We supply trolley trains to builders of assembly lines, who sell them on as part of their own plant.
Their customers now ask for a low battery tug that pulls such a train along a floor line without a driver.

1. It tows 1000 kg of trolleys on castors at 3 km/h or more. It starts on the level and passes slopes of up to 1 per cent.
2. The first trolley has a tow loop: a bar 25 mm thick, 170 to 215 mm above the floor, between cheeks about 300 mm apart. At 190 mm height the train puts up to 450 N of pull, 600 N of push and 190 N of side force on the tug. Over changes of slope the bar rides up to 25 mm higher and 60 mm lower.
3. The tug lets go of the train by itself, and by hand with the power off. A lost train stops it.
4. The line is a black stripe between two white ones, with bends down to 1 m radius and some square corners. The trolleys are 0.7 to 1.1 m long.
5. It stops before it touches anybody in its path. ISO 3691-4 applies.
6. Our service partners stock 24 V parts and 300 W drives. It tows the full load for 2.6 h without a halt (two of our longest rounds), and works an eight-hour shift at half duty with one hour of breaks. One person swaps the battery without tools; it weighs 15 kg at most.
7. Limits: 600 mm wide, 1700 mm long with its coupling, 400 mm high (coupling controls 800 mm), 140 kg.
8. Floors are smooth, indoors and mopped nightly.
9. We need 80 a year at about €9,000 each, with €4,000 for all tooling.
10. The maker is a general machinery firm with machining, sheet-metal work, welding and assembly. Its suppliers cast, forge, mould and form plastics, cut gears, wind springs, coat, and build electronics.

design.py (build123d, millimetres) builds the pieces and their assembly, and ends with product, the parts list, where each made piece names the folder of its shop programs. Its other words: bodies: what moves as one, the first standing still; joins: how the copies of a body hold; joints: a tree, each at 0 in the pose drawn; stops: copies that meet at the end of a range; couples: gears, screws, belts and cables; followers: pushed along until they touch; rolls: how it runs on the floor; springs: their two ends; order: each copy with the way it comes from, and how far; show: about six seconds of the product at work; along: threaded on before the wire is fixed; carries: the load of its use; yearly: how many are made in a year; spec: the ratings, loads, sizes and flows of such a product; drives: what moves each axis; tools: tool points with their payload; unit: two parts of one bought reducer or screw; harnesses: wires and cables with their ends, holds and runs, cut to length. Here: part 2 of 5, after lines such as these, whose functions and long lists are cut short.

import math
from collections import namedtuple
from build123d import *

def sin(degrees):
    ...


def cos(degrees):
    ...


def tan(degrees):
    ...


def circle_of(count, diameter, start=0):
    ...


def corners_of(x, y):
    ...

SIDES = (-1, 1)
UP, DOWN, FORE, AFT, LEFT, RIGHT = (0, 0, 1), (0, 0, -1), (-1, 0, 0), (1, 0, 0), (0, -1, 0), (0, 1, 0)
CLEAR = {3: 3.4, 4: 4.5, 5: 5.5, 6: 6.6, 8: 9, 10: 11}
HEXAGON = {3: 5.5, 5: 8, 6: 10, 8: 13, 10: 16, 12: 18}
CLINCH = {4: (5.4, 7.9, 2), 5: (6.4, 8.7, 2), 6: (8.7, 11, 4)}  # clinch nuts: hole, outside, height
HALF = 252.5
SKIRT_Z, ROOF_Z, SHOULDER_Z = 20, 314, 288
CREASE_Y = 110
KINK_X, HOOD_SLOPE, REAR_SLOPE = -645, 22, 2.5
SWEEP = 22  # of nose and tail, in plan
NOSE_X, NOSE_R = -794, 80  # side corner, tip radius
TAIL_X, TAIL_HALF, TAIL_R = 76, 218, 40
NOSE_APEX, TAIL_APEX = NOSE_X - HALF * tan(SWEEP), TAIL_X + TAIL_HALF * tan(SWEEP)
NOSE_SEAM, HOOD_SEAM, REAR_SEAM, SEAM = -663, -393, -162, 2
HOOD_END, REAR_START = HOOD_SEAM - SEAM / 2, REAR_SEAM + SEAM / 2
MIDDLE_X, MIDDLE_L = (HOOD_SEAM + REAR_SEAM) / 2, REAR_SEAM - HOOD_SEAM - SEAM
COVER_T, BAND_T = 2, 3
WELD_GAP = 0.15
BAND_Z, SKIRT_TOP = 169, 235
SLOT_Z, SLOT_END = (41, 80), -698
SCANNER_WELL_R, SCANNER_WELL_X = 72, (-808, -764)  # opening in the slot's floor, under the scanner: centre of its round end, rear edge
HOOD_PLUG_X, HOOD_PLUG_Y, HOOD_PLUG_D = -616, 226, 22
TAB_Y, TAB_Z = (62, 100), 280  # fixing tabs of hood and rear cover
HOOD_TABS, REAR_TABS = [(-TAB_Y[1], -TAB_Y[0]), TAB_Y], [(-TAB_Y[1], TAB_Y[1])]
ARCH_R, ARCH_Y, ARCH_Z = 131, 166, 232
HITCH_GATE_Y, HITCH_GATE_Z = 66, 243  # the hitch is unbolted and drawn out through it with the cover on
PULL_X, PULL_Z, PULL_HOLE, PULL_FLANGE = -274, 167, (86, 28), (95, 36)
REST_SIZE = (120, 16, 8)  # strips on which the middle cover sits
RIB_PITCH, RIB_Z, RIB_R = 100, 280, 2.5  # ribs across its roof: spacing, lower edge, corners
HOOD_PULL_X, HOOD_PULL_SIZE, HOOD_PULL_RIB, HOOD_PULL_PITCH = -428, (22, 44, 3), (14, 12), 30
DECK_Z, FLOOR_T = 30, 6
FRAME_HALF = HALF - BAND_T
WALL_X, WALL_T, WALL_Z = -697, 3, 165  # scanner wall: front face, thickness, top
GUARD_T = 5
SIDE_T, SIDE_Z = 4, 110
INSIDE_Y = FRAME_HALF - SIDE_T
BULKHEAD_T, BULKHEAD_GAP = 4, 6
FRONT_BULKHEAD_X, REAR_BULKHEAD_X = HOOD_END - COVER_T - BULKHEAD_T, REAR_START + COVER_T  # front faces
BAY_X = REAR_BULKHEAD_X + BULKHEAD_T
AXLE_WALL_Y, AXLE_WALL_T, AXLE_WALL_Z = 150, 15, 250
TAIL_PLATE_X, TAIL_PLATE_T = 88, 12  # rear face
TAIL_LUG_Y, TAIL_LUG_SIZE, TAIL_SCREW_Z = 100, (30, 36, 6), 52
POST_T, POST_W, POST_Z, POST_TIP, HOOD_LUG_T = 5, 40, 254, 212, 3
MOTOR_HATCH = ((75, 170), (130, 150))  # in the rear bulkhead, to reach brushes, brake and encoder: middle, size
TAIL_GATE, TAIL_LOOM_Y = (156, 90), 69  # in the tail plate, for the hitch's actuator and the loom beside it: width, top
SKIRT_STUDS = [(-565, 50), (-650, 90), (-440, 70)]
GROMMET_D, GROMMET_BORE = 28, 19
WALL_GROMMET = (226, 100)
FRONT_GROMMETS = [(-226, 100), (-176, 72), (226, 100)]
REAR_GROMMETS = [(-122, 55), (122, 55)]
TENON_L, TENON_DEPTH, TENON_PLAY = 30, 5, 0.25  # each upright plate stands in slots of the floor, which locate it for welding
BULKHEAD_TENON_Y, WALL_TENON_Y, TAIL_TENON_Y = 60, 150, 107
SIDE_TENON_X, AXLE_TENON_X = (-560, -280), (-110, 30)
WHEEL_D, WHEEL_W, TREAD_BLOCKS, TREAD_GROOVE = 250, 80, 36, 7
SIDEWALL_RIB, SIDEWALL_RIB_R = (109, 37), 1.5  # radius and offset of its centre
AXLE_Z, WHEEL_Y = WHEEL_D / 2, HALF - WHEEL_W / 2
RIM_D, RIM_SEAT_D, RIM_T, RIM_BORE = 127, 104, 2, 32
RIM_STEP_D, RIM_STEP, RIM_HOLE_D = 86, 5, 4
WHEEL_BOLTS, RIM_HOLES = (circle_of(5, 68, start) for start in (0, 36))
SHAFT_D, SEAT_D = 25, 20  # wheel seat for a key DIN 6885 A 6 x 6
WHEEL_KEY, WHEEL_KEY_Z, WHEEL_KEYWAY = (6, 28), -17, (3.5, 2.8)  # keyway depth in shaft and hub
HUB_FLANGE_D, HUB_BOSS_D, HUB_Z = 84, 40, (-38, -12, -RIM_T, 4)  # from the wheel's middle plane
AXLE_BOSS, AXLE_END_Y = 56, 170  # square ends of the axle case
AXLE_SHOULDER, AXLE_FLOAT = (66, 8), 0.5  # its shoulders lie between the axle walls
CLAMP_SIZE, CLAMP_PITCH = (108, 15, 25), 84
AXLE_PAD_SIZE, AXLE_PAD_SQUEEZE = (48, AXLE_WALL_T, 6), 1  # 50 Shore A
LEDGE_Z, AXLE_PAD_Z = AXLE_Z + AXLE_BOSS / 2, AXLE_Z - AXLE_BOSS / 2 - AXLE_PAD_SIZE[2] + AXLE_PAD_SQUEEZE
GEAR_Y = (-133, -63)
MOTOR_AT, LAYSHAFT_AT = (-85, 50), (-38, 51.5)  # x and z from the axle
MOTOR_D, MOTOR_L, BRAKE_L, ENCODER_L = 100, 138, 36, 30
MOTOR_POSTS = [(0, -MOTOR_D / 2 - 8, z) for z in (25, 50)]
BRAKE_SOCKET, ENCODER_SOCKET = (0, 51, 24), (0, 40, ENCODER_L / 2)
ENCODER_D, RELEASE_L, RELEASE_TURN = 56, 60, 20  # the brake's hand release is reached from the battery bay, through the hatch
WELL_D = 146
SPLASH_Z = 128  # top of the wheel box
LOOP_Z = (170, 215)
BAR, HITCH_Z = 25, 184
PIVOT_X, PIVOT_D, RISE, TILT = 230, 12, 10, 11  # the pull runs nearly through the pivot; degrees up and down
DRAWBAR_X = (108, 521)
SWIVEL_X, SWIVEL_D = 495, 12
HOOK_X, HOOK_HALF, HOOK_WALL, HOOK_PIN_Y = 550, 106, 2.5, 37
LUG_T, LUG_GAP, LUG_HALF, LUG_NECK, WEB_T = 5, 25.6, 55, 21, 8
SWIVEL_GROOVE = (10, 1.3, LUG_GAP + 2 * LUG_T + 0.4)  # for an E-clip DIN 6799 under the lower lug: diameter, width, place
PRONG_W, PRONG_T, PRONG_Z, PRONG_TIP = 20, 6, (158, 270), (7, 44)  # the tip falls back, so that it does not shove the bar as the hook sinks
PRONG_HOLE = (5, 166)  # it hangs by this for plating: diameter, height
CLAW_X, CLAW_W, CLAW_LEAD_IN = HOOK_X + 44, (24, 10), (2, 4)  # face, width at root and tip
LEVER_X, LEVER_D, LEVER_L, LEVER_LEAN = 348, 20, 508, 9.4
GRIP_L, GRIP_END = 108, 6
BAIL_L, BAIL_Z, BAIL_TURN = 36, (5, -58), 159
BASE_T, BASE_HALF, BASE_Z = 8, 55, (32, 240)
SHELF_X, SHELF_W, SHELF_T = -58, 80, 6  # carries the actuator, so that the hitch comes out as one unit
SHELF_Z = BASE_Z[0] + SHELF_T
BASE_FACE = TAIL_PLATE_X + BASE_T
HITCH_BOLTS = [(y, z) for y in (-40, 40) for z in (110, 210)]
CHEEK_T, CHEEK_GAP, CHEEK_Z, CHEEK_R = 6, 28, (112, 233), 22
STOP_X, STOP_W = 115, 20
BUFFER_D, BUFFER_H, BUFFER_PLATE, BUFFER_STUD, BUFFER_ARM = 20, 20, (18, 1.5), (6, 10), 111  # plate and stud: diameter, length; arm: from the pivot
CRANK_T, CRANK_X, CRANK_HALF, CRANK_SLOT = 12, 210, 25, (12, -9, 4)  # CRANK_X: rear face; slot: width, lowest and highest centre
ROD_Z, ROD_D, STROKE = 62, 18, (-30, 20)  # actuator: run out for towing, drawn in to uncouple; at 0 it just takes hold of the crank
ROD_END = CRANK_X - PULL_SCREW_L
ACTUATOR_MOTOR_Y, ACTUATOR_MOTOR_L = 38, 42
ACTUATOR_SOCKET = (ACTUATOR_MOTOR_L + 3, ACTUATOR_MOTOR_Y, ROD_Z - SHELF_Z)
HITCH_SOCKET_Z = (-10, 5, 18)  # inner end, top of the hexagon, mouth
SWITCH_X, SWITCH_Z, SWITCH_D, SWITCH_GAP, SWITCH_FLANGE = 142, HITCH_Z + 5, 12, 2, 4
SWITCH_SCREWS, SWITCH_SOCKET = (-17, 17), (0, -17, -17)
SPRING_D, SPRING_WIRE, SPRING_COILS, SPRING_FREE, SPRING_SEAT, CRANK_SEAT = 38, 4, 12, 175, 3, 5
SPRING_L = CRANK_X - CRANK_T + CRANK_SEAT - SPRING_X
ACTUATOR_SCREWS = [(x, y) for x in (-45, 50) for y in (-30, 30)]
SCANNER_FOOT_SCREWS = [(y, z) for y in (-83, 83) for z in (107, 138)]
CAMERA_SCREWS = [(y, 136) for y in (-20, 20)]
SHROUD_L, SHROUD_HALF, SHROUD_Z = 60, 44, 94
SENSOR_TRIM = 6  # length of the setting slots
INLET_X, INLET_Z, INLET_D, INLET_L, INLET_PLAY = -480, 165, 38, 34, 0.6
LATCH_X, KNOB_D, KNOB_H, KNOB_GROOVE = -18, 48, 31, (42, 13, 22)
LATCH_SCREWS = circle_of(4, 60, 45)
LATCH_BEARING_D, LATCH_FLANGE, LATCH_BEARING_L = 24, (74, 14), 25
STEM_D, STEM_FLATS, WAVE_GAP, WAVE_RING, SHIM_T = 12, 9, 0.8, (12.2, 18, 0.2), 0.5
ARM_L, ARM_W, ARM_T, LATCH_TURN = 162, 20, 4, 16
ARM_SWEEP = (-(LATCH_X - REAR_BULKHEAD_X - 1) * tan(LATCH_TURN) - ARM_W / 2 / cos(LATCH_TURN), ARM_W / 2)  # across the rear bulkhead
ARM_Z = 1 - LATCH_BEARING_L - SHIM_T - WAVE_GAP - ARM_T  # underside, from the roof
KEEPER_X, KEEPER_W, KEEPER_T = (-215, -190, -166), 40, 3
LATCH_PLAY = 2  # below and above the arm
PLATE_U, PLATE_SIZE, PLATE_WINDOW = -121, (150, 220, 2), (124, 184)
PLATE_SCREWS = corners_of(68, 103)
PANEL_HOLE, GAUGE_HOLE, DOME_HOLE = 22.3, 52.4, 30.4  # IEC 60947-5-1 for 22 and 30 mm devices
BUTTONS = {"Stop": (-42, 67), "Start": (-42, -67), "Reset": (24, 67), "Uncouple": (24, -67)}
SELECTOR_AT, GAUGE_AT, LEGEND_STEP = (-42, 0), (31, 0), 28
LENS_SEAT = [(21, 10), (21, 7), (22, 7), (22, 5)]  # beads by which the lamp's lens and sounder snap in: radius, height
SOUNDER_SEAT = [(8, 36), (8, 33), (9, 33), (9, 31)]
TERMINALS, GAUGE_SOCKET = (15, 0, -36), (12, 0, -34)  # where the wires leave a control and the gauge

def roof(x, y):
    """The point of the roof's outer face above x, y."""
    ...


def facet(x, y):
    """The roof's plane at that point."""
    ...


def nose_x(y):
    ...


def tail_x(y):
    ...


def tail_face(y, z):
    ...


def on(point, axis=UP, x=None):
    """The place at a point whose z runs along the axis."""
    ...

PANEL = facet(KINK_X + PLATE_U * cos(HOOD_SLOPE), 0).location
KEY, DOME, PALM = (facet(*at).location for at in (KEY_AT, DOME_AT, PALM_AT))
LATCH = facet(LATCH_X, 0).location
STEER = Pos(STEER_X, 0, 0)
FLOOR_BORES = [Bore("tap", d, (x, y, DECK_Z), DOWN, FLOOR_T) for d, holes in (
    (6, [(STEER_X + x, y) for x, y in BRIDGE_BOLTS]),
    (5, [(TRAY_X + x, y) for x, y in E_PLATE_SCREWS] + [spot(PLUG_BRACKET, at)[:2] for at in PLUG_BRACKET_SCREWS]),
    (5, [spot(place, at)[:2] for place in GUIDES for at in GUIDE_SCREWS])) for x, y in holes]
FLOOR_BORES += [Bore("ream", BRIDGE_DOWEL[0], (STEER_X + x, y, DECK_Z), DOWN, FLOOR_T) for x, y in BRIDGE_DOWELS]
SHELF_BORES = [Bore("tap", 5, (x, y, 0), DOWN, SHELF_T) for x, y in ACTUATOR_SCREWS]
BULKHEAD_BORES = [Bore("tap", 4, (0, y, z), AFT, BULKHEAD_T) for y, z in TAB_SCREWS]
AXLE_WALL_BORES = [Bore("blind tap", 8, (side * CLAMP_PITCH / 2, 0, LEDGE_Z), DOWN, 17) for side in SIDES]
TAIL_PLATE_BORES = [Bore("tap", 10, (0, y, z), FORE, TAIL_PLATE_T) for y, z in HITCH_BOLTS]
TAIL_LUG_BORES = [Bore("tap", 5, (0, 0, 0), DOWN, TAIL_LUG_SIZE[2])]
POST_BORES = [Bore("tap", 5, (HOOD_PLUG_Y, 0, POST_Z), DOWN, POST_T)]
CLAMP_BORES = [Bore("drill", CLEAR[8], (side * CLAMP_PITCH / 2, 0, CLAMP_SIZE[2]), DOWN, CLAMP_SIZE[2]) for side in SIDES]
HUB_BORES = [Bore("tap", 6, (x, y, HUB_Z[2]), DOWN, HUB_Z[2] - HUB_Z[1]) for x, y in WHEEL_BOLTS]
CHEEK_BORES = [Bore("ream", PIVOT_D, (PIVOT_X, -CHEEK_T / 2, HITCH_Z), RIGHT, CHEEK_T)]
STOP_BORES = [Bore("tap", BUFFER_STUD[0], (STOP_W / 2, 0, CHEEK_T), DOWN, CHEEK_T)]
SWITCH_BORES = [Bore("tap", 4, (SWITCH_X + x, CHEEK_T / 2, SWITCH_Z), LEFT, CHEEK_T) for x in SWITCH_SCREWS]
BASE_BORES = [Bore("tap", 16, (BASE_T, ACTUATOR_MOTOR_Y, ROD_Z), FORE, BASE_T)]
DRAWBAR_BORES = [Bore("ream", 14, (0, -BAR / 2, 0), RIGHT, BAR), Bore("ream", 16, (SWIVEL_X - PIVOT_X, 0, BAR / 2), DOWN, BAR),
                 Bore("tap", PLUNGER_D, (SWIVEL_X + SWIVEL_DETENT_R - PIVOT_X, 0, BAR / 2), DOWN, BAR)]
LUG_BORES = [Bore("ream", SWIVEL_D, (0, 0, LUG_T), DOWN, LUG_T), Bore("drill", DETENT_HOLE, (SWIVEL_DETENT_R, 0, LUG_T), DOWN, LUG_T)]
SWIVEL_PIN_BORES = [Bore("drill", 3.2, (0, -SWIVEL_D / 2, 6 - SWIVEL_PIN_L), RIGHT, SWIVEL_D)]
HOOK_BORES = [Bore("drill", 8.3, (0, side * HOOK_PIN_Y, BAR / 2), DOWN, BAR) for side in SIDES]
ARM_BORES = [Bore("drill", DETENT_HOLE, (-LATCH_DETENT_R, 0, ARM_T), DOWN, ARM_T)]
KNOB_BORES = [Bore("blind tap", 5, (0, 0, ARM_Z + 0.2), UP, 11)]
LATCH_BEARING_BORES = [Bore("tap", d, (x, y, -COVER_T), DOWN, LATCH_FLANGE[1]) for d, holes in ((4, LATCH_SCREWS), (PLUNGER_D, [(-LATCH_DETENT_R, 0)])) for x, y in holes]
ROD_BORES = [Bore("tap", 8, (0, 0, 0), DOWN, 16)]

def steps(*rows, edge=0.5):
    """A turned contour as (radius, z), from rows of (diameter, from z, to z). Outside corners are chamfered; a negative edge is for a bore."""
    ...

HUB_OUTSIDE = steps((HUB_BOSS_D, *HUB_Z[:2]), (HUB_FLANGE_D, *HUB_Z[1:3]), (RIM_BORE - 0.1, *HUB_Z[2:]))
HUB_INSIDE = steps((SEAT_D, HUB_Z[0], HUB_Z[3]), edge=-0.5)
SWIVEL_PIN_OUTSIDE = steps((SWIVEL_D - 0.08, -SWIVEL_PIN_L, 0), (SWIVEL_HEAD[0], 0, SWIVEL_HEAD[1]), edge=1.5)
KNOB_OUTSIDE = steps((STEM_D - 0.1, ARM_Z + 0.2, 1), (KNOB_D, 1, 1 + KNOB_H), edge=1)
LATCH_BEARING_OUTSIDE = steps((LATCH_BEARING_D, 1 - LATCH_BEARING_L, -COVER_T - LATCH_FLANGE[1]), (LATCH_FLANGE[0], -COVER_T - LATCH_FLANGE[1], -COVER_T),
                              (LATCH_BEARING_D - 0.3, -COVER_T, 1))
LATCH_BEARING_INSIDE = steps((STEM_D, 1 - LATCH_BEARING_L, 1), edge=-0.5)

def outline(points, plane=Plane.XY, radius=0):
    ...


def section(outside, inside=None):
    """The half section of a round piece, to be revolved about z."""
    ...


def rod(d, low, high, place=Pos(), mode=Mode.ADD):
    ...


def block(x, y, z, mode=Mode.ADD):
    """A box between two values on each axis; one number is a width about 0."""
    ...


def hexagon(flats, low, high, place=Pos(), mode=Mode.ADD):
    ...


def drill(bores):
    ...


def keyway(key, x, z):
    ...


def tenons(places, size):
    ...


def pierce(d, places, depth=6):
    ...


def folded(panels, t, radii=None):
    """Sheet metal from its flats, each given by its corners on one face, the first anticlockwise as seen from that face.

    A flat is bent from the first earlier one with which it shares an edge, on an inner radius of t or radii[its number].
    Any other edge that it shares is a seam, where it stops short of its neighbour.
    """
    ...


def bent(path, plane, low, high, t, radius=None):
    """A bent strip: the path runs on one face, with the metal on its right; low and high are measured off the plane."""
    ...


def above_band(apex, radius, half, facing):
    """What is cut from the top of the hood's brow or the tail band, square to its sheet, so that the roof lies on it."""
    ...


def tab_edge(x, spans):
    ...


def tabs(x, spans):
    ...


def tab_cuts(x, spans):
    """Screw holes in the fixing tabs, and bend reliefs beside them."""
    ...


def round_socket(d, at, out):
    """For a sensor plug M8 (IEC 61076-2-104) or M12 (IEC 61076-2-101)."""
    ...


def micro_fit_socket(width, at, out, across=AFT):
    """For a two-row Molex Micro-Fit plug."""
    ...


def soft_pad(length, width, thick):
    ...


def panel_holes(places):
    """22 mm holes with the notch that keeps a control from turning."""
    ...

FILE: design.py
def make_hood():
    top = [roof(KINK_X, CREASE_Y), roof(KINK_X, -CREASE_Y), *tab_edge(HOOD_END, HOOD_TABS)]
    front = [roof(KINK_X, -CREASE_Y), roof(KINK_X, CREASE_Y), *[roof(nose_x(y), y) for y in (CREASE_Y, 0, -CREASE_Y)]]
    panels = [top, front, *tabs(HOOD_END, HOOD_TABS)]
    for crease, edge in ((side * CREASE_Y, side * HALF) for side in SIDES):
        panels.append([roof(KINK_X, crease), roof(HOOD_END, crease), roof(HOOD_END, edge), roof(KINK_X, edge)])
        panels.append([roof(KINK_X, crease), roof(nose_x(crease), crease), roof(NOSE_X, edge), roof(KINK_X, edge)])
        panels.append([roof(KINK_X, edge), roof(HOOD_END, edge), (HOOD_END, edge, SKIRT_TOP + SEAM), (NOSE_SEAM, edge, BAND_Z + SEAM),
                       (NOSE_X, edge, BAND_Z + SEAM), roof(NOSE_X, edge)])
    with BuildPart() as hood:
        add(folded(panels, COVER_T))
        fillet(hood.edges().sort_by(Axis.X)[0], 75)
        tab_cuts(HOOD_END, HOOD_TABS)
        for slope, reach in ((0, (0, 2)), (HOOD_SLOPE, (-2, 0.2))):  # reliefs where the creases cross
            with Locations(*[Pos(roof(KINK_X, side * CREASE_Y)) * Rot(0, -slope, 0) for side in SIDES]):
                block(reach, 2, 8, Mode.SUBTRACT)
        with BuildSketch(Plane(PANEL)):
            RectangleRounded(*PLATE_WINDOW, 6)
        extrude(amount=-2 * COVER_T, mode=Mode.SUBTRACT)
        pierce(CLINCH[4][0], [PANEL * Pos(*at) for at in PLATE_SCREWS])
        panel_holes([KEY, PALM])
        pierce(DOME_HOLE, [DOME])
        pierce(HOOD_PLUG_D, [facet(HOOD_PLUG_X, side * HOOD_PLUG_Y).location for side in SIDES])
        pierce(CLEAR[3], [Pos(HOOD_PULL_X, side * HOOD_PULL_PITCH / 2, ROOF_Z) for side in SIDES])
    return hood.part


def make_hood_brow():
    end = HALF - (COVER_T * cos(SWEEP) + WELD_GAP) * cos(SWEEP)
    low, high = BAND_Z + SEAM, 245
    with BuildPart() as brow:
        add(folded([[(NOSE_APEX, 0, low), (nose_x(end), side * end, low), (nose_x(end), side * end, high), (NOSE_APEX, 0, high)] for side in SIDES],
                   COVER_T, {1: NOSE_R - COVER_T}))
        add(above_band(NOSE_APEX, NOSE_R, HALF, -1), mode=Mode.SUBTRACT)
    return brow.part


def make_hood_lug():
    wall = HALF - COVER_T
    with BuildPart() as lug:
        add(bent([(wall, POST_Z + 24), (wall, POST_Z), (POST_TIP, POST_Z)], Plane.XZ, -POST_W / 2, POST_W / 2, HOOD_LUG_T))
        pierce(CLEAR[5] + 1.5, [Pos(HOOD_PLUG_Y, 0, POST_Z)])
    return lug.part


def make_skirt():
    front = NOSE_SEAM + SEAM / 2
    with BuildPart() as skirt:
        extrude(outline([(front, SKIRT_Z), (HOOD_END, SKIRT_Z), (HOOD_END, SKIRT_TOP), (front, BAND_Z)], Plane.XZ, 1), BAND_T / 2, both=True)
    return skirt.part


def make_inlet_skirt():  # on the right side
    blank = make_skirt()
    with BuildPart() as skirt:
        add(blank)
        pierce(INLET_D + INLET_PLAY, [on((INLET_X, 0, INLET_Z), RIGHT)])
    return skirt.part


def cover_arch(low):
    """The middle cover's outside as (y, z), down to that height."""
    half = [(HALF, low), (HALF, SHOULDER_Z), (CREASE_Y, ROOF_Z)]
    return [(-y, z) for y, z in half] + half[::-1]


def make_middle_cover():
    with BuildPart() as cover:
        add(bent(cover_arch(SKIRT_Z), Plane.YZ.offset(MIDDLE_X), -MIDDLE_L / 2, MIDDLE_L / 2, COVER_T))
        with BuildSketch(Plane.XZ):
            with Locations((PULL_X, PULL_Z)):
                RectangleRounded(*PULL_HOLE, 1)
        extrude(amount=HALF, both=True, mode=Mode.SUBTRACT)
    return cover.part


def make_cover_rib():
    """Keeps the roof from sagging, and so the cover's sides from spreading off the frame."""
    with BuildPart() as rib:
        with BuildSketch(Plane.YZ) as blank:
            Polygon(*cover_arch(RIB_Z - COVER_T)[::-1], align=None)
            offset(amount=-COVER_T)
            fillet(blank.vertices(), RIB_R)
        extrude(amount=COVER_T / 2, both=True)
    return rib.part


def make_cover_rest():
    with BuildPart() as rest:
        with BuildSketch(Plane.XZ):
            RectangleRounded(*REST_SIZE[:2], 2, align=(Align.CENTER, Align.MIN))
        extrude(amount=REST_SIZE[2] / 2, both=True)
    return rest.part


def make_keeper():
    """The latch arm swings over its tongue. There is one at each end, so that the cover latches either way round."""
    root, web, tip = KEEPER_X
    tongue = ROOF_Z + (REAR_START - tip) * tan(REAR_SLOPE) + ARM_Z - LATCH_PLAY
    with BuildPart() as keeper:
        add(bent([(root, ROOF_Z - COVER_T), (web, ROOF_Z - COVER_T), (web, tongue), (tip, tongue)], Plane.XZ, -KEEPER_W / 2, KEEPER_W / 2, KEEPER_T))
    return keeper.part


def make_rear_cover():
    panels = [[*tab_edge(REAR_START, REAR_TABS)[::-1], *[roof(tail_x(y), y) for y in (-CREASE_Y, 0, CREASE_Y)]], *tabs(REAR_START, REAR_TABS)]
    for side in SIDES:
        front, back = roof(REAR_START, side * HALF), roof(TAIL_X, side * TAIL_HALF)
        panels.append([roof(REAR_START, side * CREASE_Y), roof(tail_x(CREASE_Y), side * CREASE_Y), back, front])
        panels.append([front, back, (back.X, back.Y, SKIRT_Z), (front.X, front.Y, SKIRT_Z)])
    taper = (HALF - TAIL_HALF) / (TAIL_X - REAR_START)
    with BuildPart() as cover:
        add(folded(panels, COVER_T))
        fillet(cover.edges().sort_by(Axis.X)[-1], TAIL_R)
        tab_cuts(REAR_START, REAR_TABS)
        with Locations((REAR_START, 0, ROOF_Z + ARM_Z)):  # this notch backs the latch arm when the middle cover is pulled at
            block(3 * COVER_T, (ARM_SWEEP[0] - 3, ARM_SWEEP[1] + 3), (-10, ARM_T + LATCH_PLAY), Mode.SUBTRACT)
        pierce(LATCH_BEARING_D, [LATCH])
        pierce(CLEAR[4], [LATCH * Pos(*at) for at in LATCH_SCREWS])
        pierce(2 * ARCH_R, [on((0, side * (TAIL_HALF + taper * TAIL_X), AXLE_Z), (taper, side, 0), DOWN) for side in SIDES])
    return cover.part


def make_tail_band():
    end = TAIL_HALF - 2
    half = [(0, HITCH_GATE_Z), (HITCH_GATE_Y, HITCH_GATE_Z), (HITCH_GATE_Y, SKIRT_Z), (ARCH_Y, SKIRT_Z), (ARCH_Y, ARCH_Z), (end, ARCH_Z), (end, ROOF_Z), (0, ROOF_Z)]
    with BuildPart() as band:
        add(folded([[(tail_x(y), side * y, z) for y, z in half] for side in (1, -1)], COVER_T, {1: TAIL_R - COVER_T}))
        add(above_band(TAIL_APEX, TAIL_R, TAIL_HALF, 1), mode=Mode.SUBTRACT)
        pierce(CLEAR[5] + 0.5, [tail_face(side * TAIL_LUG_Y, TAIL_SCREW_Z).location for side in SIDES])
    return band.part


def make_control_plate():
    with BuildPart() as plate:
        with BuildSketch():
            RectangleRounded(*PLATE_SIZE[:2], 5)
            with Locations(*PLATE_SCREWS):
                Circle(CLEAR[4] / 2, mode=Mode.SUBTRACT)
            with Locations(GAUGE_AT):
                Circle(GAUGE_HOLE / 2, mode=Mode.SUBTRACT)
        extrude(amount=PLATE_SIZE[2])
        panel_holes([Pos(*at) for at in (*BUTTONS.values(), SELECTOR_AT)])
    return plate.part


def hood_pull_outline():
    return outline(corners_of(HOOD_PULL_SIZE[0] / 2, HOOD_PULL_SIZE[1] / 2), radius=5)


def make_hood_pull():
    length, _, foot = HOOD_PULL_SIZE
    with BuildPart() as pull:
        extrude(hood_pull_outline(), foot, dir=UP)
        block(length, HOOD_PULL_RIB[0], (foot, HOOD_PULL_RIB[1]))
        pierce(CLEAR[3], [Pos(0, side * HOOD_PULL_PITCH / 2) for side in SIDES])
    return pull.part


def make_latch_knob():
    groove_d, low, high = KNOB_GROOVE
    with BuildPart() as knob:
        revolve(section(KNOB_OUTSIDE))
        revolve(section([(KNOB_D, low), (KNOB_D, high)], [(groove_d / 2, low), (groove_d / 2, high)]), mode=Mode.SUBTRACT)
        for side in SIDES:
            block(2 * STEM_D, (side * STEM_FLATS / 2, side * STEM_D), (ARM_Z, ARM_Z + ARM_T), Mode.SUBTRACT)
        drill(KNOB_BORES)
    return knob.part


def make_latch_bearing():
    with BuildPart() as bearing:
        revolve(section(LATCH_BEARING_OUTSIDE, LATCH_BEARING_INSIDE))
        drill(LATCH_BEARING_BORES)
    return bearing.part


def make_latch_arm():
    with BuildPart() as arm:
        with BuildSketch():
            RectangleRounded(ARM_L, ARM_W, 4, align=(Align.MAX, Align.CENTER))
            Circle(14)
        extrude(amount=ARM_T)
        with BuildSketch():
            Circle(STEM_D / 2 + 0.1)
            Rectangle(2 * STEM_D, STEM_FLATS + 0.2, mode=Mode.INTERSECT)
        extrude(amount=ARM_T, mode=Mode.SUBTRACT)
        drill(ARM_BORES)
    return arm.part


def make_recessed_pull():
    length, height = (size - 0.3 for size in PULL_HOLE)
    with BuildPart() as pull:
        with BuildSketch():
            RectangleRounded(*PULL_FLANGE, 2)
        extrude(amount=2)
        chamfer(pull.edges().group_by(Axis.Z)[-1], 0.8)
        with BuildSketch():
            RectangleRounded(length, height, 1)
        extrude(amount=-16)
        block(length - 4, height - 4, (-14.5, 2), Mode.SUBTRACT)
        block(length - 4, (height / 2 - 7, height / 2 - 2), (-1, 1))  # finger lip
        for side in SIDES:
            barb = [(side * length / 2, -COVER_T), (side * (length / 2 + 0.6), -COVER_T), (side * length / 2, -COVER_T - 5)]
            extrude(outline(barb, Plane.XZ), 6, both=True)
    return pull.part


def make_hole_plug(hole, head, crown, panel):
    shank, barb = hole / 2 - 0.05, hole / 2 + 0.4
    with BuildPart() as plug:
        revolve(section([(shank - 0.5, -9), (barb, -panel - 0.6), (shank, -panel), (shank, 0), (head / 2, 0), (head / 2, crown / 2), (head / 2 - 2, crown)],
                        [(shank - 1.3, -9), (shank - 1.3, 0), (0, 0), (0, crown)]))
        with Locations((0, 0, -5.5)), PolarLocations(hole / 2, 6):
            Box(6, 2.2, 9, mode=Mode.SUBTRACT)  # slots between the fingers
    return plug.part


# Controls on the hood

def barrel(panel):
    """The threaded 22 mm barrel of a control, with its key."""
    rod(22, -18, 0)
    block((10, 12.4), 3, (-panel + 0.4, 0))


def make_bezel():
    with BuildPart() as bezel:
        rod(29.5, 0, 11)
        fillet(bezel.edges().sort_by(Axis.Z)[-1], 2.5)
        barrel(PLATE_SIZE[2])
        rod(22.8, 2, 11, mode=Mode.SUBTRACT)
    return bezel.part


def make_button_cap():
    with BuildPart() as cap:
        rod(22.5, 6, 12.5)
        fillet(cap.edges().sort_by(Axis.Z)[-1], 1)
    return cap.part


def make_selector_knob():
    with BuildPart() as knob:
        with BuildSketch(Plane.XY.offset(11.5)):
            RectangleRounded(9, 27, 4, rotation=30)
        extrude(amount=14, taper=3)
        fillet(knob.edges().group_by(Axis.Z)[-1], 1.5)
        rod(22.5, 2, 11.5)
    return knob.part


def make_ring_nut(d, outside):
    with BuildPart() as nut:
        with BuildSketch():
            Circle(outside / 2)
            with PolarLocations(outside / 2, 8):
                Circle(1, mode=Mode.SUBTRACT)
            Circle(d / 2, mode=Mode.SUBTRACT)
        extrude(amount=-5)
    return nut.part


def make_contact_block():
    with BuildPart() as contacts:
        block(30, 30, (-24, -14))
        block(2 * TERMINALS[0], 26, (-44, -24))
        rod(22, -18, -14, mode=Mode.SUBTRACT)
        pierce(5, [Pos(9, y, -44) for y in (-6, 6)], 3)  # terminal screws
    return contacts.part


def make_palm_base():
    with BuildPart() as base:
        revolve(section([(55, 0), (55, 1.2), (53, 2), (42, 2), (41, 4.5), (39.5, 4.5), (39.5, 2)]))  # the dome sinks into a low collar
        barrel(COVER_T)
        rod(16.2, -14, 2, mode=Mode.SUBTRACT)
    return base.part


def make_palm_dome():
    with BuildPart() as dome:
        with BuildSketch(Plane.XZ):
            with BuildLine():
                Polyline((0, 27), (0, -11), (8, -11), (8, 5), (39, 5))
                RadiusArc((39, 5), (0, 27), -46)
            make_face()
        revolve()
    return dome.part


def make_key_switch():
    with BuildPart() as switch:
        revolve(section([(16, 0), (16, 3), (14.5, 4.5), (12, 4.5), (11, 9)]))
        barrel(COVER_T)
        rod(12.2, -10, 9, mode=Mode.SUBTRACT)
        extrude(outline([(14, 1), (17, 1), (25, 19), (22.5, 20)], Plane.XZ), 4, both=True)  # strap of the open dust cap
        rod(20, -3, 3, on((30, 0, 22), (-0.5, 0, 1)))
    return switch.part


def make_key():
    with BuildPart() as key:
        with BuildSketch(Plane.YZ):
            with Locations((0, 22)):
                RectangleRounded(23, 22, 6)
            with Locations((0, 28)):
                Circle(2, mode=Mode.SUBTRACT)
        extrude(amount=2.5, both=True)
        rod(12, -10, 11.5)
    return key.part


def make_key_ring():
    with BuildPart() as ring:
        Torus(12, 0.8)
    return ring.part


def make_dome_base():
    with BuildPart() as base:
        revolve(section([(14, -20), (15, -19), (15, 0), (25, 0), (25, 10), *LENS_SEAT]))
    return base.part


def make_dome_lens():
    with BuildPart() as lens:
        with BuildSketch(Plane.XZ):
            with BuildLine():
                Polyline((11, 36), *SOUNDER_SEAT, (0, SOUNDER_SEAT[-1][1]), (0, LENS_SEAT[-1][1]), *LENS_SEAT[::-1], (25, 10))
                RadiusArc((25, 10), (11, 36), -28)
            make_face()
        revolve()
    return lens.part


def make_dome_sounder():
    with BuildPart() as sounder:
        revolve(section([*SOUNDER_SEAT[::-1], (11, 36), (10, 38), (7.5, 38), (7.5, 37), (4, 37), (4, 38)]))
    return sounder.part


def make_gauge():
    with BuildPart() as gauge:
        revolve(section([(26, GAUGE_SOCKET[2]), (26, 0), (28.5, 0), (28, 4), (25, 5), (24, 3)]))
        block((-13, -6), 34, (2, 3), Mode.SUBTRACT)  # bar of charge lamps
        block((0, 11), 26, (2, 3), Mode.SUBTRACT)  # hour counter
        micro_fit_socket(4.2, GAUGE_SOCKET, DOWN)
    return gauge.part


# Wheels

def make_tyre():
    r, seat, half = WHEEL_D / 2, RIM_SEAT_D / 2, WHEEL_W / 2
    with BuildPart() as tyre:
        with BuildSketch(Plane.XZ):
            with BuildLine():
                for side in SIDES:
                    Polyline(*[(x, side * z) for x, z in ((seat, 0), (seat, 25), (RIM_D / 2, 32), (73, 36.5), (75, 39), (78, 38.5))])
                    ThreePointArc((78, side * 38.5), (92, side * half), (r - 3, side * 33))
                ThreePointArc((r - 3, -33), (r, 0), (r - 3, 33))
            make_face()
            with Locations((r, -12), (r, 12)):
                Rectangle(11, 4, mode=Mode.SUBTRACT)
            with Locations(*[(SIDEWALL_RIB[0], side * SIDEWALL_RIB[1]) for side in SIDES]):
                Circle(SIDEWALL_RIB_R)
        revolve()
        with Locations((0, 0, -27), (0, 0, 27)), PolarLocations(r, TREAD_BLOCKS):
            Box(11, TREAD_GROOVE, 27, mode=Mode.SUBTRACT)
        with Locations((0, 0, -36), (0, 0, 36)), PolarLocations(r - 6, TREAD_BLOCKS):
            Box(14, TREAD_GROOVE, 9, mode=Mode.SUBTRACT)  # the grooves run over the shoulder
        with PolarLocations(r, TREAD_BLOCKS, 180 / TREAD_BLOCKS):
            Box(11, 6, 21, mode=Mode.SUBTRACT)
    return tyre.part


def make_rim():
    """Two pressed dishes, back to back."""
    seat, lip, step = RIM_SEAT_D / 2, RIM_D / 2, RIM_STEP_D / 2
    back = [(step + RIM_T + 1, RIM_STEP), (seat, RIM_STEP), (seat, 25), (lip, 32), (lip, 35)]
    front = [(lip - 3, 35.5), (lip - 6, 31.5), (seat - RIM_T, 27), (seat - RIM_T, RIM_STEP + RIM_T), (step + 1, RIM_STEP + RIM_T), (step, RIM_T), (RIM_BORE / 2, RIM_T)]
    with BuildPart() as rim:
        with BuildSketch(Plane.XZ) as dishes:
            Polygon((step + RIM_T, 0), *back, *front, *[(r, -z) for r, z in (back + front)[::-1]], align=None)
            fillet(dishes.vertices().filter_by(lambda v: step - 0.01 < v.X < seat + 0.01 and 0.01 < abs(v.Y) < 10), RIM_T)
            fillet(dishes.vertices().filter_by(lambda v: abs(v.X - lip + 3) < 0.01), 3)
        revolve()
        pierce(CLEAR[6], [Pos(*at) for at in WHEEL_BOLTS])
        pierce(RIM_HOLE_D, [Pos(*at) for at in RIM_HOLES])
    return rim.part


# Hitch

def make_drawbar():
    with BuildPart() as bar:
        block(tuple(x - PIVOT_X for x in DRAWBAR_X), BAR, BAR)
        drill(DRAWBAR_BORES)
    return bar.part


def make_lever():
    with BuildPart() as lever:
        rod(LEVER_D, -5, LEVER_L)
        split(bisect_by=Plane((0, 0, 0), z_dir=(sin(LEVER_LEAN), 0, cos(LEVER_LEAN))))
    return lever.part


def make_grip():
    swell = lambda z: 18.5 - (5 * ((z - 38) / 38) ** 2 if z < 38 else 3.5 * (z - 38) / 70)
    with BuildPart() as grip:
        ribs = [(swell(z + dz) - cut, z + dz) for z in range(0, GRIP_L, 6) for dz, cut in ((0, 1.5), (1.5, 0), (4.5, 0))]
        revolve(section([*ribs, (12, GRIP_L)]))
        rod(LEVER_D - 0.5, 0, GRIP_L - GRIP_END, mode=Mode.SUBTRACT)
    return grip.part


def make_swivel_lug():
    hook = HOOK_X - SWIVEL_X
    front, back = hook - BAR / 2 - WEB_T - 2, hook + BAR / 2
    with BuildPart() as lug:
        with BuildSketch():
            with Locations(((front + back) / 2, 0)):
                RectangleRounded(back - front, 2 * LUG_HALF, 4)
            SlotCenterPoint((front / 2, 0), (0, 0), 2 * LUG_NECK)
            with Locations(*[(hook, side * HOOK_PIN_Y) for side in SIDES]):
                Circle(HOOK_BORES[0].d / 2, mode=Mode.SUBTRACT)
        extrude(amount=LUG_T)
        drill(LUG_BORES)
    return lug.part


def make_swivel_web():
    with BuildPart() as web:
        block((-WEB_T, 0), 2 * LUG_HALF - 10, LUG_GAP)
    return web.part


def make_swivel_pin():
    groove_d, width, place = SWIVEL_GROOVE
    with BuildPart() as pin:
        revolve(section(SWIVEL_PIN_OUTSIDE))
        revolve(section([(SWIVEL_D, -place - width), (SWIVEL_D, -place)], [(groove_d / 2, -place - width), (groove_d / 2, -place)]), mode=Mode.SUBTRACT)
        drill(SWIVEL_PIN_BORES)
    return pin.part


def make_cross_bar():
    with BuildPart() as bar:
        with BuildSketch(Plane.XZ):
            RectangleRounded(BAR, BAR, HOOK_WALL + 0.5)
            RectangleRounded(BAR - 2 * HOOK_WALL, BAR - 2 * HOOK_WALL, 0.5, mode=Mode.SUBTRACT)
        extrude(amount=HOOK_HALF, both=True)
        drill(HOOK_BORES)
    return bar.part


def make_prong():
    """Its foot closes the cross bar and runs on under the trolley's bar to the claw behind it."""
    low, high, throat, tip = (z - HITCH_Z for z in (*PRONG_Z, *LOOP_Z))
    foot, half, face = BAR / 2, PRONG_W / 2, CLAW_X - HOOK_X
    claw = [(face + CLAW_W[0], low), (face + CLAW_W[0], throat), (face + CLAW_W[1], tip), (face + CLAW_LEAD_IN[0], tip), (face, tip - CLAW_LEAD_IN[1]), (face, throat)]
    tine = [(foot, throat), (foot, foot), (half, foot + 20), (half, high - PRONG_TIP[1]), (half - PRONG_TIP[0], high), (-half, high), (-half, foot + 20), (-foot, foot), (-foot, low)]
    with BuildPart() as prong:
        extrude(outline(claw + tine, Plane.XZ, 2), PRONG_T / 2, both=True)
        pierce(PRONG_HOLE[0], [on((0, 0, PRONG_HOLE[1] - HITCH_Z), RIGHT)])
    return prong.part


def make_lock_pin():
    with BuildPart() as pin:
        revolve(section(steps((8, -70, 0), (13, 0, 9), edge=1)))
        pierce(3, [on((0, 0, z), AFT) for z in BAIL_Z], 7)
    return pin.part


def make_lock_bail():
    with BuildPart() as bail:
        with BuildLine(Plane.XZ) as path:
            FilletPolyline((-3, BAIL_Z[0]), (BAIL_L, BAIL_Z[0]), (BAIL_L, BAIL_Z[1]), (-3, BAIL_Z[1]), radius=5)
        with BuildSketch(Plane((-3, 0, BAIL_Z[0]), z_dir=AFT)):
            Circle(1.5)
        sweep(path=path.line)
    return bail.part


def make_hitch_base():
    with BuildPart() as base:
        with BuildSketch(Plane.YZ):
            with Locations((0, sum(BASE_Z) / 2)):
                RectangleRounded(2 * BASE_HALF, BASE_Z[1] - BASE_Z[0], 8)
            with Locations(*HITCH_BOLTS):
                Circle(CLEAR[10] / 2, mode=Mode.SUBTRACT)
        extrude(amount=BASE_T)
        pierce(ROD_D + 2, [on((0, 0, ROD_Z), AFT)], BASE_T)
        pierce(SPRING_D + 1, [on((BASE_T, 0, ROD_Z), AFT)], SPRING_SEAT)
        drill(BASE_BORES)
    return base.part


def make_hitch_shelf():
    with BuildPart() as shelf:
        block((SHELF_X, TAIL_PLATE_X), SHELF_W, (-SHELF_T, 0))
        fillet(shelf.edges().filter_by(Axis.Z).group_by(Axis.X)[0], 6)
        drill(SHELF_BORES)
    return shelf.part


def make_hitch_cheek():
    low, high = CHEEK_Z
    nose = PIVOT_X + CHEEK_R
    with BuildPart() as cheek:
        with BuildSketch(Plane.XZ) as side:
            Polygon((BASE_FACE, low), (nose, HITCH_Z - CHEEK_R), (nose, HITCH_Z + CHEEK_R), (STOP_X + STOP_W + 10, high), (BASE_FACE, high), align=None)
            fillet(side.vertices().group_by(Axis.X)[-1], 18)
            with Locations((SWITCH_X, SWITCH_Z)):
                Circle(SWITCH_D / 2 + 0.25, mode=Mode.SUBTRACT)
        extrude(amount=CHEEK_T / 2, both=True)
        drill(CHEEK_BORES + SWITCH_BORES)
    return cheek.part


def make_hitch_stop():
    with BuildPart() as stop:
        block((0, STOP_W), CHEEK_GAP, (0, CHEEK_T))
        drill(STOP_BORES)
    return stop.part


def make_hitch_buffer():
    with BuildPart() as buffer:
        rod(BUFFER_D, 0, BUFFER_H)
        fillet(buffer.edges().sort_by(Axis.Z)[-1], 1)
        rod(BUFFER_PLATE[0], 0, BUFFER_PLATE[1], mode=Mode.SUBTRACT)
    return buffer.part


def make_buffer_stud():
    with BuildPart() as stud:
        rod(BUFFER_PLATE[0], 0, BUFFER_PLATE[1])
        shank(*BUFFER_STUD)
    return stud.part


def make_crank():
    """Hangs from the drawbar, with its origin on the actuator's line."""
    top, (width, low, high) = HITCH_Z - BAR / 2 - ROD_Z, CRANK_SLOT
    half = [(CRANK_HALF, -CRANK_HALF), (CRANK_HALF, 20), (10, 50), (10, top)]
    with BuildPart() as crank:
        with BuildSketch() as blank:
            Polygon(*half, *[(-x, y) for x, y in half[::-1]], align=None)
            fillet(blank.vertices().filter_by(lambda v: v.Y < top - 1), 8)
            with Locations((0, (low + high) / 2)):
                SlotCenterToCenter(high - low, width, rotation=90, mode=Mode.SUBTRACT)
        extrude(amount=CRANK_T)
        rod(SPRING_D + 1, CRANK_T - CRANK_SEAT, CRANK_T, mode=Mode.SUBTRACT)
    return crank.part


def make_hitch_spring():
    return make_ring(SPRING_D - 2 * SPRING_WIRE, SPRING_D, SPRING_L)

def make_actuator():
    """Foot-mounted screw actuator; the origin lies under its foot."""
    height = ROD_Z - SHELF_Z
    line = on((0, 0, height), AFT)
    with BuildPart() as actuator:
        block((-55, 60), 76, (0, 5))
        block((-30, 0), (-22, 58), (5, height + 22))  # gearing
        rod(34, -60, 68, line)
        block((-55, 60), 14, (5, height))
        rod(34, 0, ACTUATOR_MOTOR_L, on((0, ACTUATOR_MOTOR_Y, height), AFT))
        micro_fit_socket(4.2, ACTUATOR_SOCKET, AFT, UP)
        rod(ROD_D + 0.2, -STROKE[1], 68, line, Mode.SUBTRACT)
        pierce(CLEAR[5], [Pos(*at) for at in ACTUATOR_SCREWS])
    return actuator.part


def make_actuator_rod():
    with BuildPart() as ram:
        revolve(section(steps((ROD_D, 1 - ROD_END, 0))))
        drill(ROD_BORES)
    return ram.part


def make_hitch_switch():
    with BuildPart() as switch:
        with BuildSketch():
            SlotOverall(46, 18)
        extrude(amount=-SWITCH_FLANGE)
        block(16, 18, (-26, -SWITCH_FLANGE))
        rod(SWITCH_D, 0, CHEEK_T + (CHEEK_GAP - BAR) / 2 - SWITCH_GAP)
        round_socket(8, SWITCH_SOCKET, LEFT)
        pierce(CLEAR[4], [Pos(x, 0) for x in SWITCH_SCREWS])
    return switch.part


def make_hitch_socket():
    inner, flats, mouth = HITCH_SOCKET_Z
    with BuildPart() as socket:
        revolve(section(steps((BASE_BORES[0].d, inner, 1))))
        hexagon(19, 0, flats)
        round_socket(12, (0, 0, mouth), UP)
    return socket.part


# Frame

def make_floor():
    wall = AXLE_WALL_Y + AXLE_WALL_T
    half = [(WALL_X, FRAME_HALF), (REAR_START - 6, FRAME_HALF), (BAY_X, INSIDE_Y + 2), (BAY_X + 8, INSIDE_Y), (BAY_X + 8, wall + 3), (TAIL_PLATE_X + 3, wall + 3), (tail_x(40) - 5, 40)]
    across = ((WALL_X, WALL_T, WALL_TENON_Y), (FRONT_BULKHEAD_X, BULKHEAD_T, BULKHEAD_TENON_Y), (REAR_BULKHEAD_X, BULKHEAD_T, BULKHEAD_TENON_Y),
              (TAIL_PLATE_X - TAIL_PLATE_T, TAIL_PLATE_T, TAIL_TENON_Y))
    along = ((INSIDE_Y, SIDE_T, SIDE_TENON_X), (AXLE_WALL_Y, AXLE_WALL_T + 3, AXLE_TENON_X))  # open to the edge
    slots = [(Pos(x + t / 2, side * y, DECK_Z), t) for x, t, y in across for side in SIDES]
    slots += [(Pos(x, side * (y + t / 2), DECK_Z) * Rot(0, 0, 90), t) for y, t, row in along for x in row for side in SIDES]
    with BuildPart() as floor:
        extrude(outline(half + [(x, -y) for x, y in half[::-1]], Plane.XY.offset(DECK_Z)), FLOOR_T, dir=DOWN)
        rod(WELL_D, 0, DECK_Z, STEER, Mode.SUBTRACT)
        for place, t in slots:
            with Locations(place):
                block(t + TENON_PLAY, TENON_L + TENON_PLAY, (-FLOOR_T, 0), Mode.SUBTRACT)
        drill(FLOOR_BORES)
    return floor.part


def make_frame_side():
    with BuildPart() as side:
        block((WALL_X + WALL_T, BAY_X - 1), SIDE_T, (DECK_Z, SIDE_Z))
        tenons([(x, 0) for x in SIDE_TENON_X], (TENON_L, SIDE_T))
        pierce(7, [on((x, 0, z), RIGHT) for x, z in SKIRT_STUDS])
    return side.part


def bulkhead_outline():
    top = [(y, roof(MIDDLE_X, y).Z - BULKHEAD_GAP) for y in (INSIDE_Y, CREASE_Y, -CREASE_Y, -INSIDE_Y)]
    return outline([(-INSIDE_Y, DECK_Z), (INSIDE_Y, DECK_Z), *top], Plane.YZ)


def make_front_bulkhead():
    with BuildPart() as bulkhead:
        extrude(bulkhead_outline(), BULKHEAD_T, dir=AFT)
        tenons([(BULKHEAD_T / 2, side * BULKHEAD_TENON_Y) for side in SIDES], (BULKHEAD_T, TENON_L))
        pierce(GROMMET_D, [on((0, *at), AFT) for at in FRONT_GROMMETS])
        drill(BULKHEAD_BORES)
    return bulkhead.part


def make_rear_bulkhead():
    with BuildPart() as bulkhead:
        extrude(bulkhead_outline(), BULKHEAD_T, dir=AFT)
        tenons([(BULKHEAD_T / 2, side * BULKHEAD_TENON_Y) for side in SIDES], (BULKHEAD_T, TENON_L))
        block(3 * BULKHEAD_T, ARM_SWEEP, (TAB_Z - 4, ROOF_Z), Mode.SUBTRACT)  # its ends stop the latch arm
        with BuildSketch(Plane.YZ):
            with Locations(MOTOR_HATCH[0]):
                RectangleRounded(*MOTOR_HATCH[1], 20)
        extrude(amount=BULKHEAD_T, mode=Mode.SUBTRACT)
        pierce(GROMMET_D, [on((0, *at), AFT) for at in REAR_GROMMETS])
        drill(BULKHEAD_BORES)
    return bulkhead.part


def make_scanner_wall():
    with BuildPart() as wall:
        block((0, WALL_T), 2 * FRAME_HALF, (DECK_Z, WALL_Z))
        tenons([(WALL_T / 2, side * WALL_TENON_Y) for side in SIDES], (WALL_T, TENON_L))
        with BuildSketch(Plane.YZ):
            with Locations(*SCANNER_FOOT_SCREWS, *CAMERA_SCREWS):
                SlotCenterToCenter(SENSOR_TRIM, CLEAR[5], rotation=90)
            with Locations(WALL_GROMMET):
                Circle(GROMMET_D / 2)
        extrude(amount=WALL_T, mode=Mode.SUBTRACT)
    return wall.part


def make_nose_guard():
    inset = (BAND_T + 0.2) / cos(SWEEP)
    edge, (centre, rear) = FRAME_HALF - 0.2, SCANNER_WELL_X
    with BuildPart() as guard:
        with BuildSketch() as plate:
            Polygon((WALL_X, -edge), (WALL_X, edge), *[(nose_x(y) + inset, y) for y in (edge, 0, -edge)], align=None)
            fillet(plate.vertices().group_by(Axis.X)[1], 4)
            fillet(plate.vertices().sort_by(Axis.X)[0], NOSE_R - BAND_T)
            with Locations((WALL_X, 0)):
                Rectangle(2 * (SHROUD_L - 6), 2 * (SHROUD_HALF - 6), mode=Mode.SUBTRACT)  # the line camera looks through here
        extrude(amount=-GUARD_T)
        with BuildSketch() as well:
            with BuildLine():
                sides = Polyline((centre, -SCANNER_WELL_R), (rear, -SCANNER_WELL_R), (rear, SCANNER_WELL_R), (centre, SCANNER_WELL_R))
                ThreePointArc(sides @ 1, (centre - SCANNER_WELL_R, 0), sides @ 0)
            make_face()
            fillet(well.vertices().group_by(Axis.X)[-1], 5)
        extrude(amount=-GUARD_T, mode=Mode.SUBTRACT)
    return guard.part


def make_shroud():
    with BuildPart() as shroud:
        add(bent([(0, -SHROUD_HALF), (-SHROUD_L, -SHROUD_HALF), (-SHROUD_L, SHROUD_HALF), (0, SHROUD_HALF)], Plane.XY, SLOT_Z[0], SHROUD_Z, COVER_T))
    return shroud.part


def make_splash_guard():
    """The wheel box: with the disc on the fork it shuts the front wheel off from the electrics."""
    with BuildPart() as guard:
        rod(WELL_D + 2 * COVER_T, DECK_Z, SPLASH_Z)
        rod(WELL_D, DECK_Z, SPLASH_Z, mode=Mode.SUBTRACT)
    return guard.part


def make_axle_wall():
    with BuildPart() as wall:
        block((BAY_X, TAIL_PLATE_X), AXLE_WALL_T, (DECK_Z, AXLE_WALL_Z))
        tenons([(x, 0) for x in AXLE_TENON_X], (TENON_L, AXLE_WALL_T))
        block(CLAMP_SIZE[0] + 6, 2 * AXLE_WALL_T, (LEDGE_Z, AXLE_WALL_Z), Mode.SUBTRACT)
        seat = [(AXLE_BOSS / 2 + 0.3, AXLE_PAD_Z), (AXLE_BOSS / 2 + 0.3, LEDGE_Z - 2), (AXLE_BOSS / 2 + 2, LEDGE_Z)]
        extrude(outline(seat + [(-x, z) for x, z in seat[::-1]], Plane.XZ), AXLE_WALL_T, both=True, mode=Mode.SUBTRACT)
        drill(AXLE_WALL_BORES)
    return wall.part


def make_tail_plate():
    with BuildPart() as plate:
        block((-TAIL_PLATE_T, 0), 2 * AXLE_WALL_Y, (DECK_Z, AXLE_WALL_Z))
        tenons([(-TAIL_PLATE_T / 2, side * TAIL_TENON_Y) for side in SIDES], (TAIL_PLATE_T, TENON_L))
        block(3 * TAIL_PLATE_T, TAIL_GATE[0], (0, TAIL_GATE[1]), Mode.SUBTRACT)
        drill(TAIL_PLATE_BORES)
    return plate.part


def make_tail_lug():
    width, height, thick = TAIL_LUG_SIZE
    with BuildPart() as lug:
        block((DECK_Z - TAIL_SCREW_Z, DECK_Z - TAIL_SCREW_Z + height), width, (-thick, 0))
        drill(TAIL_LUG_BORES)
    return lug.part


def make_hood_post():
    with BuildPart() as post:
        add(bent([(POST_TIP, POST_Z), (INSIDE_Y, POST_Z), (INSIDE_Y, DECK_Z)], Plane.XZ, -POST_W / 2, POST_W / 2, POST_T))
        drill(POST_BORES)
    return post.part


# Drive

ACROSS = on((0, 0, 0), RIGHT, AFT)
DIFFERENTIAL_Y = GEAR_Y[0] + 27
AXLE_BEARINGS = (8 - AXLE_END_Y, GEAR_Y[0] - 13, GEAR_Y[1] + 1, AXLE_END_Y - 20)


def make_axle_case():
    lobes = ((0, 0), 66), (LAYSHAFT_AT, 47), (MOTOR_AT, 52)
    with BuildPart() as case:
        rod(54, -AXLE_END_Y, AXLE_END_Y, ACROSS)
        for side in SIDES:
            extrude(outline(corners_of(AXLE_BOSS / 2, AXLE_BOSS / 2), Plane.XZ.offset(side * (AXLE_END_Y - 15)), 4), 15, both=True)
            shoulder = Plane.XZ.offset(side * (AXLE_WALL_Y - AXLE_FLOAT - AXLE_SHOULDER[1] / 2))
            extrude(outline(corners_of(AXLE_SHOULDER[0] / 2, AXLE_BOSS / 2), shoulder, 4), AXLE_SHOULDER[1] / 2, both=True)
        for wall, mode in ((0, Mode.ADD), (5, Mode.SUBTRACT)):
            for (x, z), radius in lobes:
                rod(2 * (radius - wall), GEAR_Y[0] + wall, GEAR_Y[1] - wall, Pos(x, 0, z) * ACROSS, mode)
        rod(40, -AXLE_END_Y, AXLE_END_Y, ACROSS, Mode.SUBTRACT)
        for low, high in [(y, y + 12) for y in AXLE_BEARINGS] + [(-AXLE_END_Y, AXLE_BEARINGS[0]), (AXLE_BEARINGS[3], AXLE_END_Y)]:
            rod(47, low, high, ACROSS, Mode.SUBTRACT)
        rod(10.1, GEAR_Y[0] + 1, GEAR_Y[1] - 1, Pos(LAYSHAFT_AT[0], 0, LAYSHAFT_AT[1]) * ACROSS, Mode.SUBTRACT)
        rod(16, GEAR_Y[1] - 6, GEAR_Y[1], Pos(MOTOR_AT[0], 0, MOTOR_AT[1]) * ACROSS, Mode.SUBTRACT)
    return case.part


def make_half_shaft(side):
    """With its side gear, which like all teeth of the bought axle is drawn at its pitch size."""
    inner = side * DIFFERENTIAL_Y + 8 - WHEEL_Y
    with BuildPart() as shaft:
        revolve(section([(14, inner), (22, inner + 7), (SHAFT_D / 2, inner + 7),
                         *steps((SHAFT_D, inner, HUB_Z[0]), (SEAT_D - 0.03, HUB_Z[0], HUB_Z[3] - 1), (12, HUB_Z[3] - 1, 24))[2:]]))
        keyway(WHEEL_KEY, SEAT_D / 2 - WHEEL_KEYWAY[0], WHEEL_KEY_Z)
    return shaft.part


def make_differential():
    with BuildPart() as carrier:
        revolve(section([(32, -20), (32, -18), (56, -18), (56, -2), (32, -2), (32, 20)], [(12.55, -20), (12.55, -15.2), (27, -15.2), (27, 15.2), (12.55, 15.2), (12.55, 20)]))
        rod(8, -30, 30, on((0, 0, 0), AFT))
        with Locations(*[on((side * 19, 0, 0), (side, 0, 0)) for side in SIDES]):
            Cone(8, 15, 8)  # planet pinions
    return carrier.part


def make_layshaft():
    with BuildPart() as shaft:
        revolve(section(steps((10, -68.9, -62), (15.6, -62, -19), (79.6, -19, -8), (10, -8, -1.1))))
    return shaft.part


def posts(places, d, axis=UP):
    """Terminal studs, each with its nut over a ring terminal."""
    for at in places:
        rod(2 * d, -7, 0, on(at, axis))
        rod(d, 0, d + 2, on(at, axis))
        hexagon(HEXAGON[d], 1.5, d + 0.5, on(at, axis))


def make_motor_stator():
    with BuildPart() as stator:
        half = [(8, 0), (8, 4), (14, 4), (14, 12), (46, 12)]
        revolve(section(steps((MOTOR_D, 0, MOTOR_L), edge=2), [*half, (46, 20), (35, 20), (35, 95), (46, 95), *[(r, MOTOR_L - z) for r, z in half[::-1]]]))
        for side in SIDES:
            block((side * 15.2, side * 47), 10, (106, 118))  # brushes
        block(24, (-MOTOR_D / 2 - 3, 3 - MOTOR_D / 2), (12, 63))
        posts(MOTOR_POSTS, 6, LEFT)
    return stator.part


def make_motor_rotor():
    code = MOTOR_L + BRAKE_L + 8
    with BuildPart() as rotor:
        revolve(section(steps((13.6, -21, -5), (12, -5, 12), (16, 12, 20), (68, 20, 95), (30, 95, 122), (16, 122, MOTOR_L - 12), (12, MOTOR_L - 12, code), (40, code, code + 2))))
    return rotor.part


def make_brake():
    with BuildPart() as brake:
        revolve(section(steps((87, 6.2, BRAKE_L), edge=1), [(12.5, 6.2), (12.5, BRAKE_L)]))
        for at in circle_of(3, 72, 90):
            rod(8, 0, 7, Pos(*at))
        micro_fit_socket(7.2, BRAKE_SOCKET, RIGHT)
    return brake.part


def make_brake_release():
    """Its cam lifts the brake's armature and stays there, past centre, until it is thrown back."""
    with BuildPart() as lever:
        with BuildSketch(Plane.XY.offset(0.1)):
            Circle(ENCODER_D / 2 + 9)
            SlotCenterPoint((-RELEASE_L / 2, 0), (0, 0), 14)
            Circle(ENCODER_D / 2 + 0.1, mode=Mode.SUBTRACT)
        extrude(amount=3)
        rod(12, 3, 24, Pos(-RELEASE_L, 0))
    return lever.part


def make_brake_disc():
    with BuildPart() as disc:
        revolve(section([(31, 0.1), (31, 6.1), (12, 6.1), (12, 18)], [(6, 0.1), (6, 18)]))
    return disc.part


def make_motor_encoder():
    with BuildPart() as encoder:
        revolve(section(steps((ENCODER_D, 0, ENCODER_L), edge=1.5)))
        rod(46, 0, 14, mode=Mode.SUBTRACT)
        round_socket(12, ENCODER_SOCKET, RIGHT)
    return encoder.part


def make_axle_clamp():
    with BuildPart() as clamp:
        block(*CLAMP_SIZE[:2], (0, CLAMP_SIZE[2]))
        drill(CLAMP_BORES)
    return clamp.part


def make_axle_pad():
    return soft_pad(*AXLE_PAD_SIZE)


def make_hub():
    with BuildPart() as hub:
        revolve(section(HUB_OUTSIDE, HUB_INSIDE))
        block((0, SEAT_D / 2 + WHEEL_KEYWAY[1]), WHEEL_KEY[0], (HUB_Z[0], HUB_Z[3]), Mode.SUBTRACT)
        drill(HUB_BORES)
    return hub.part
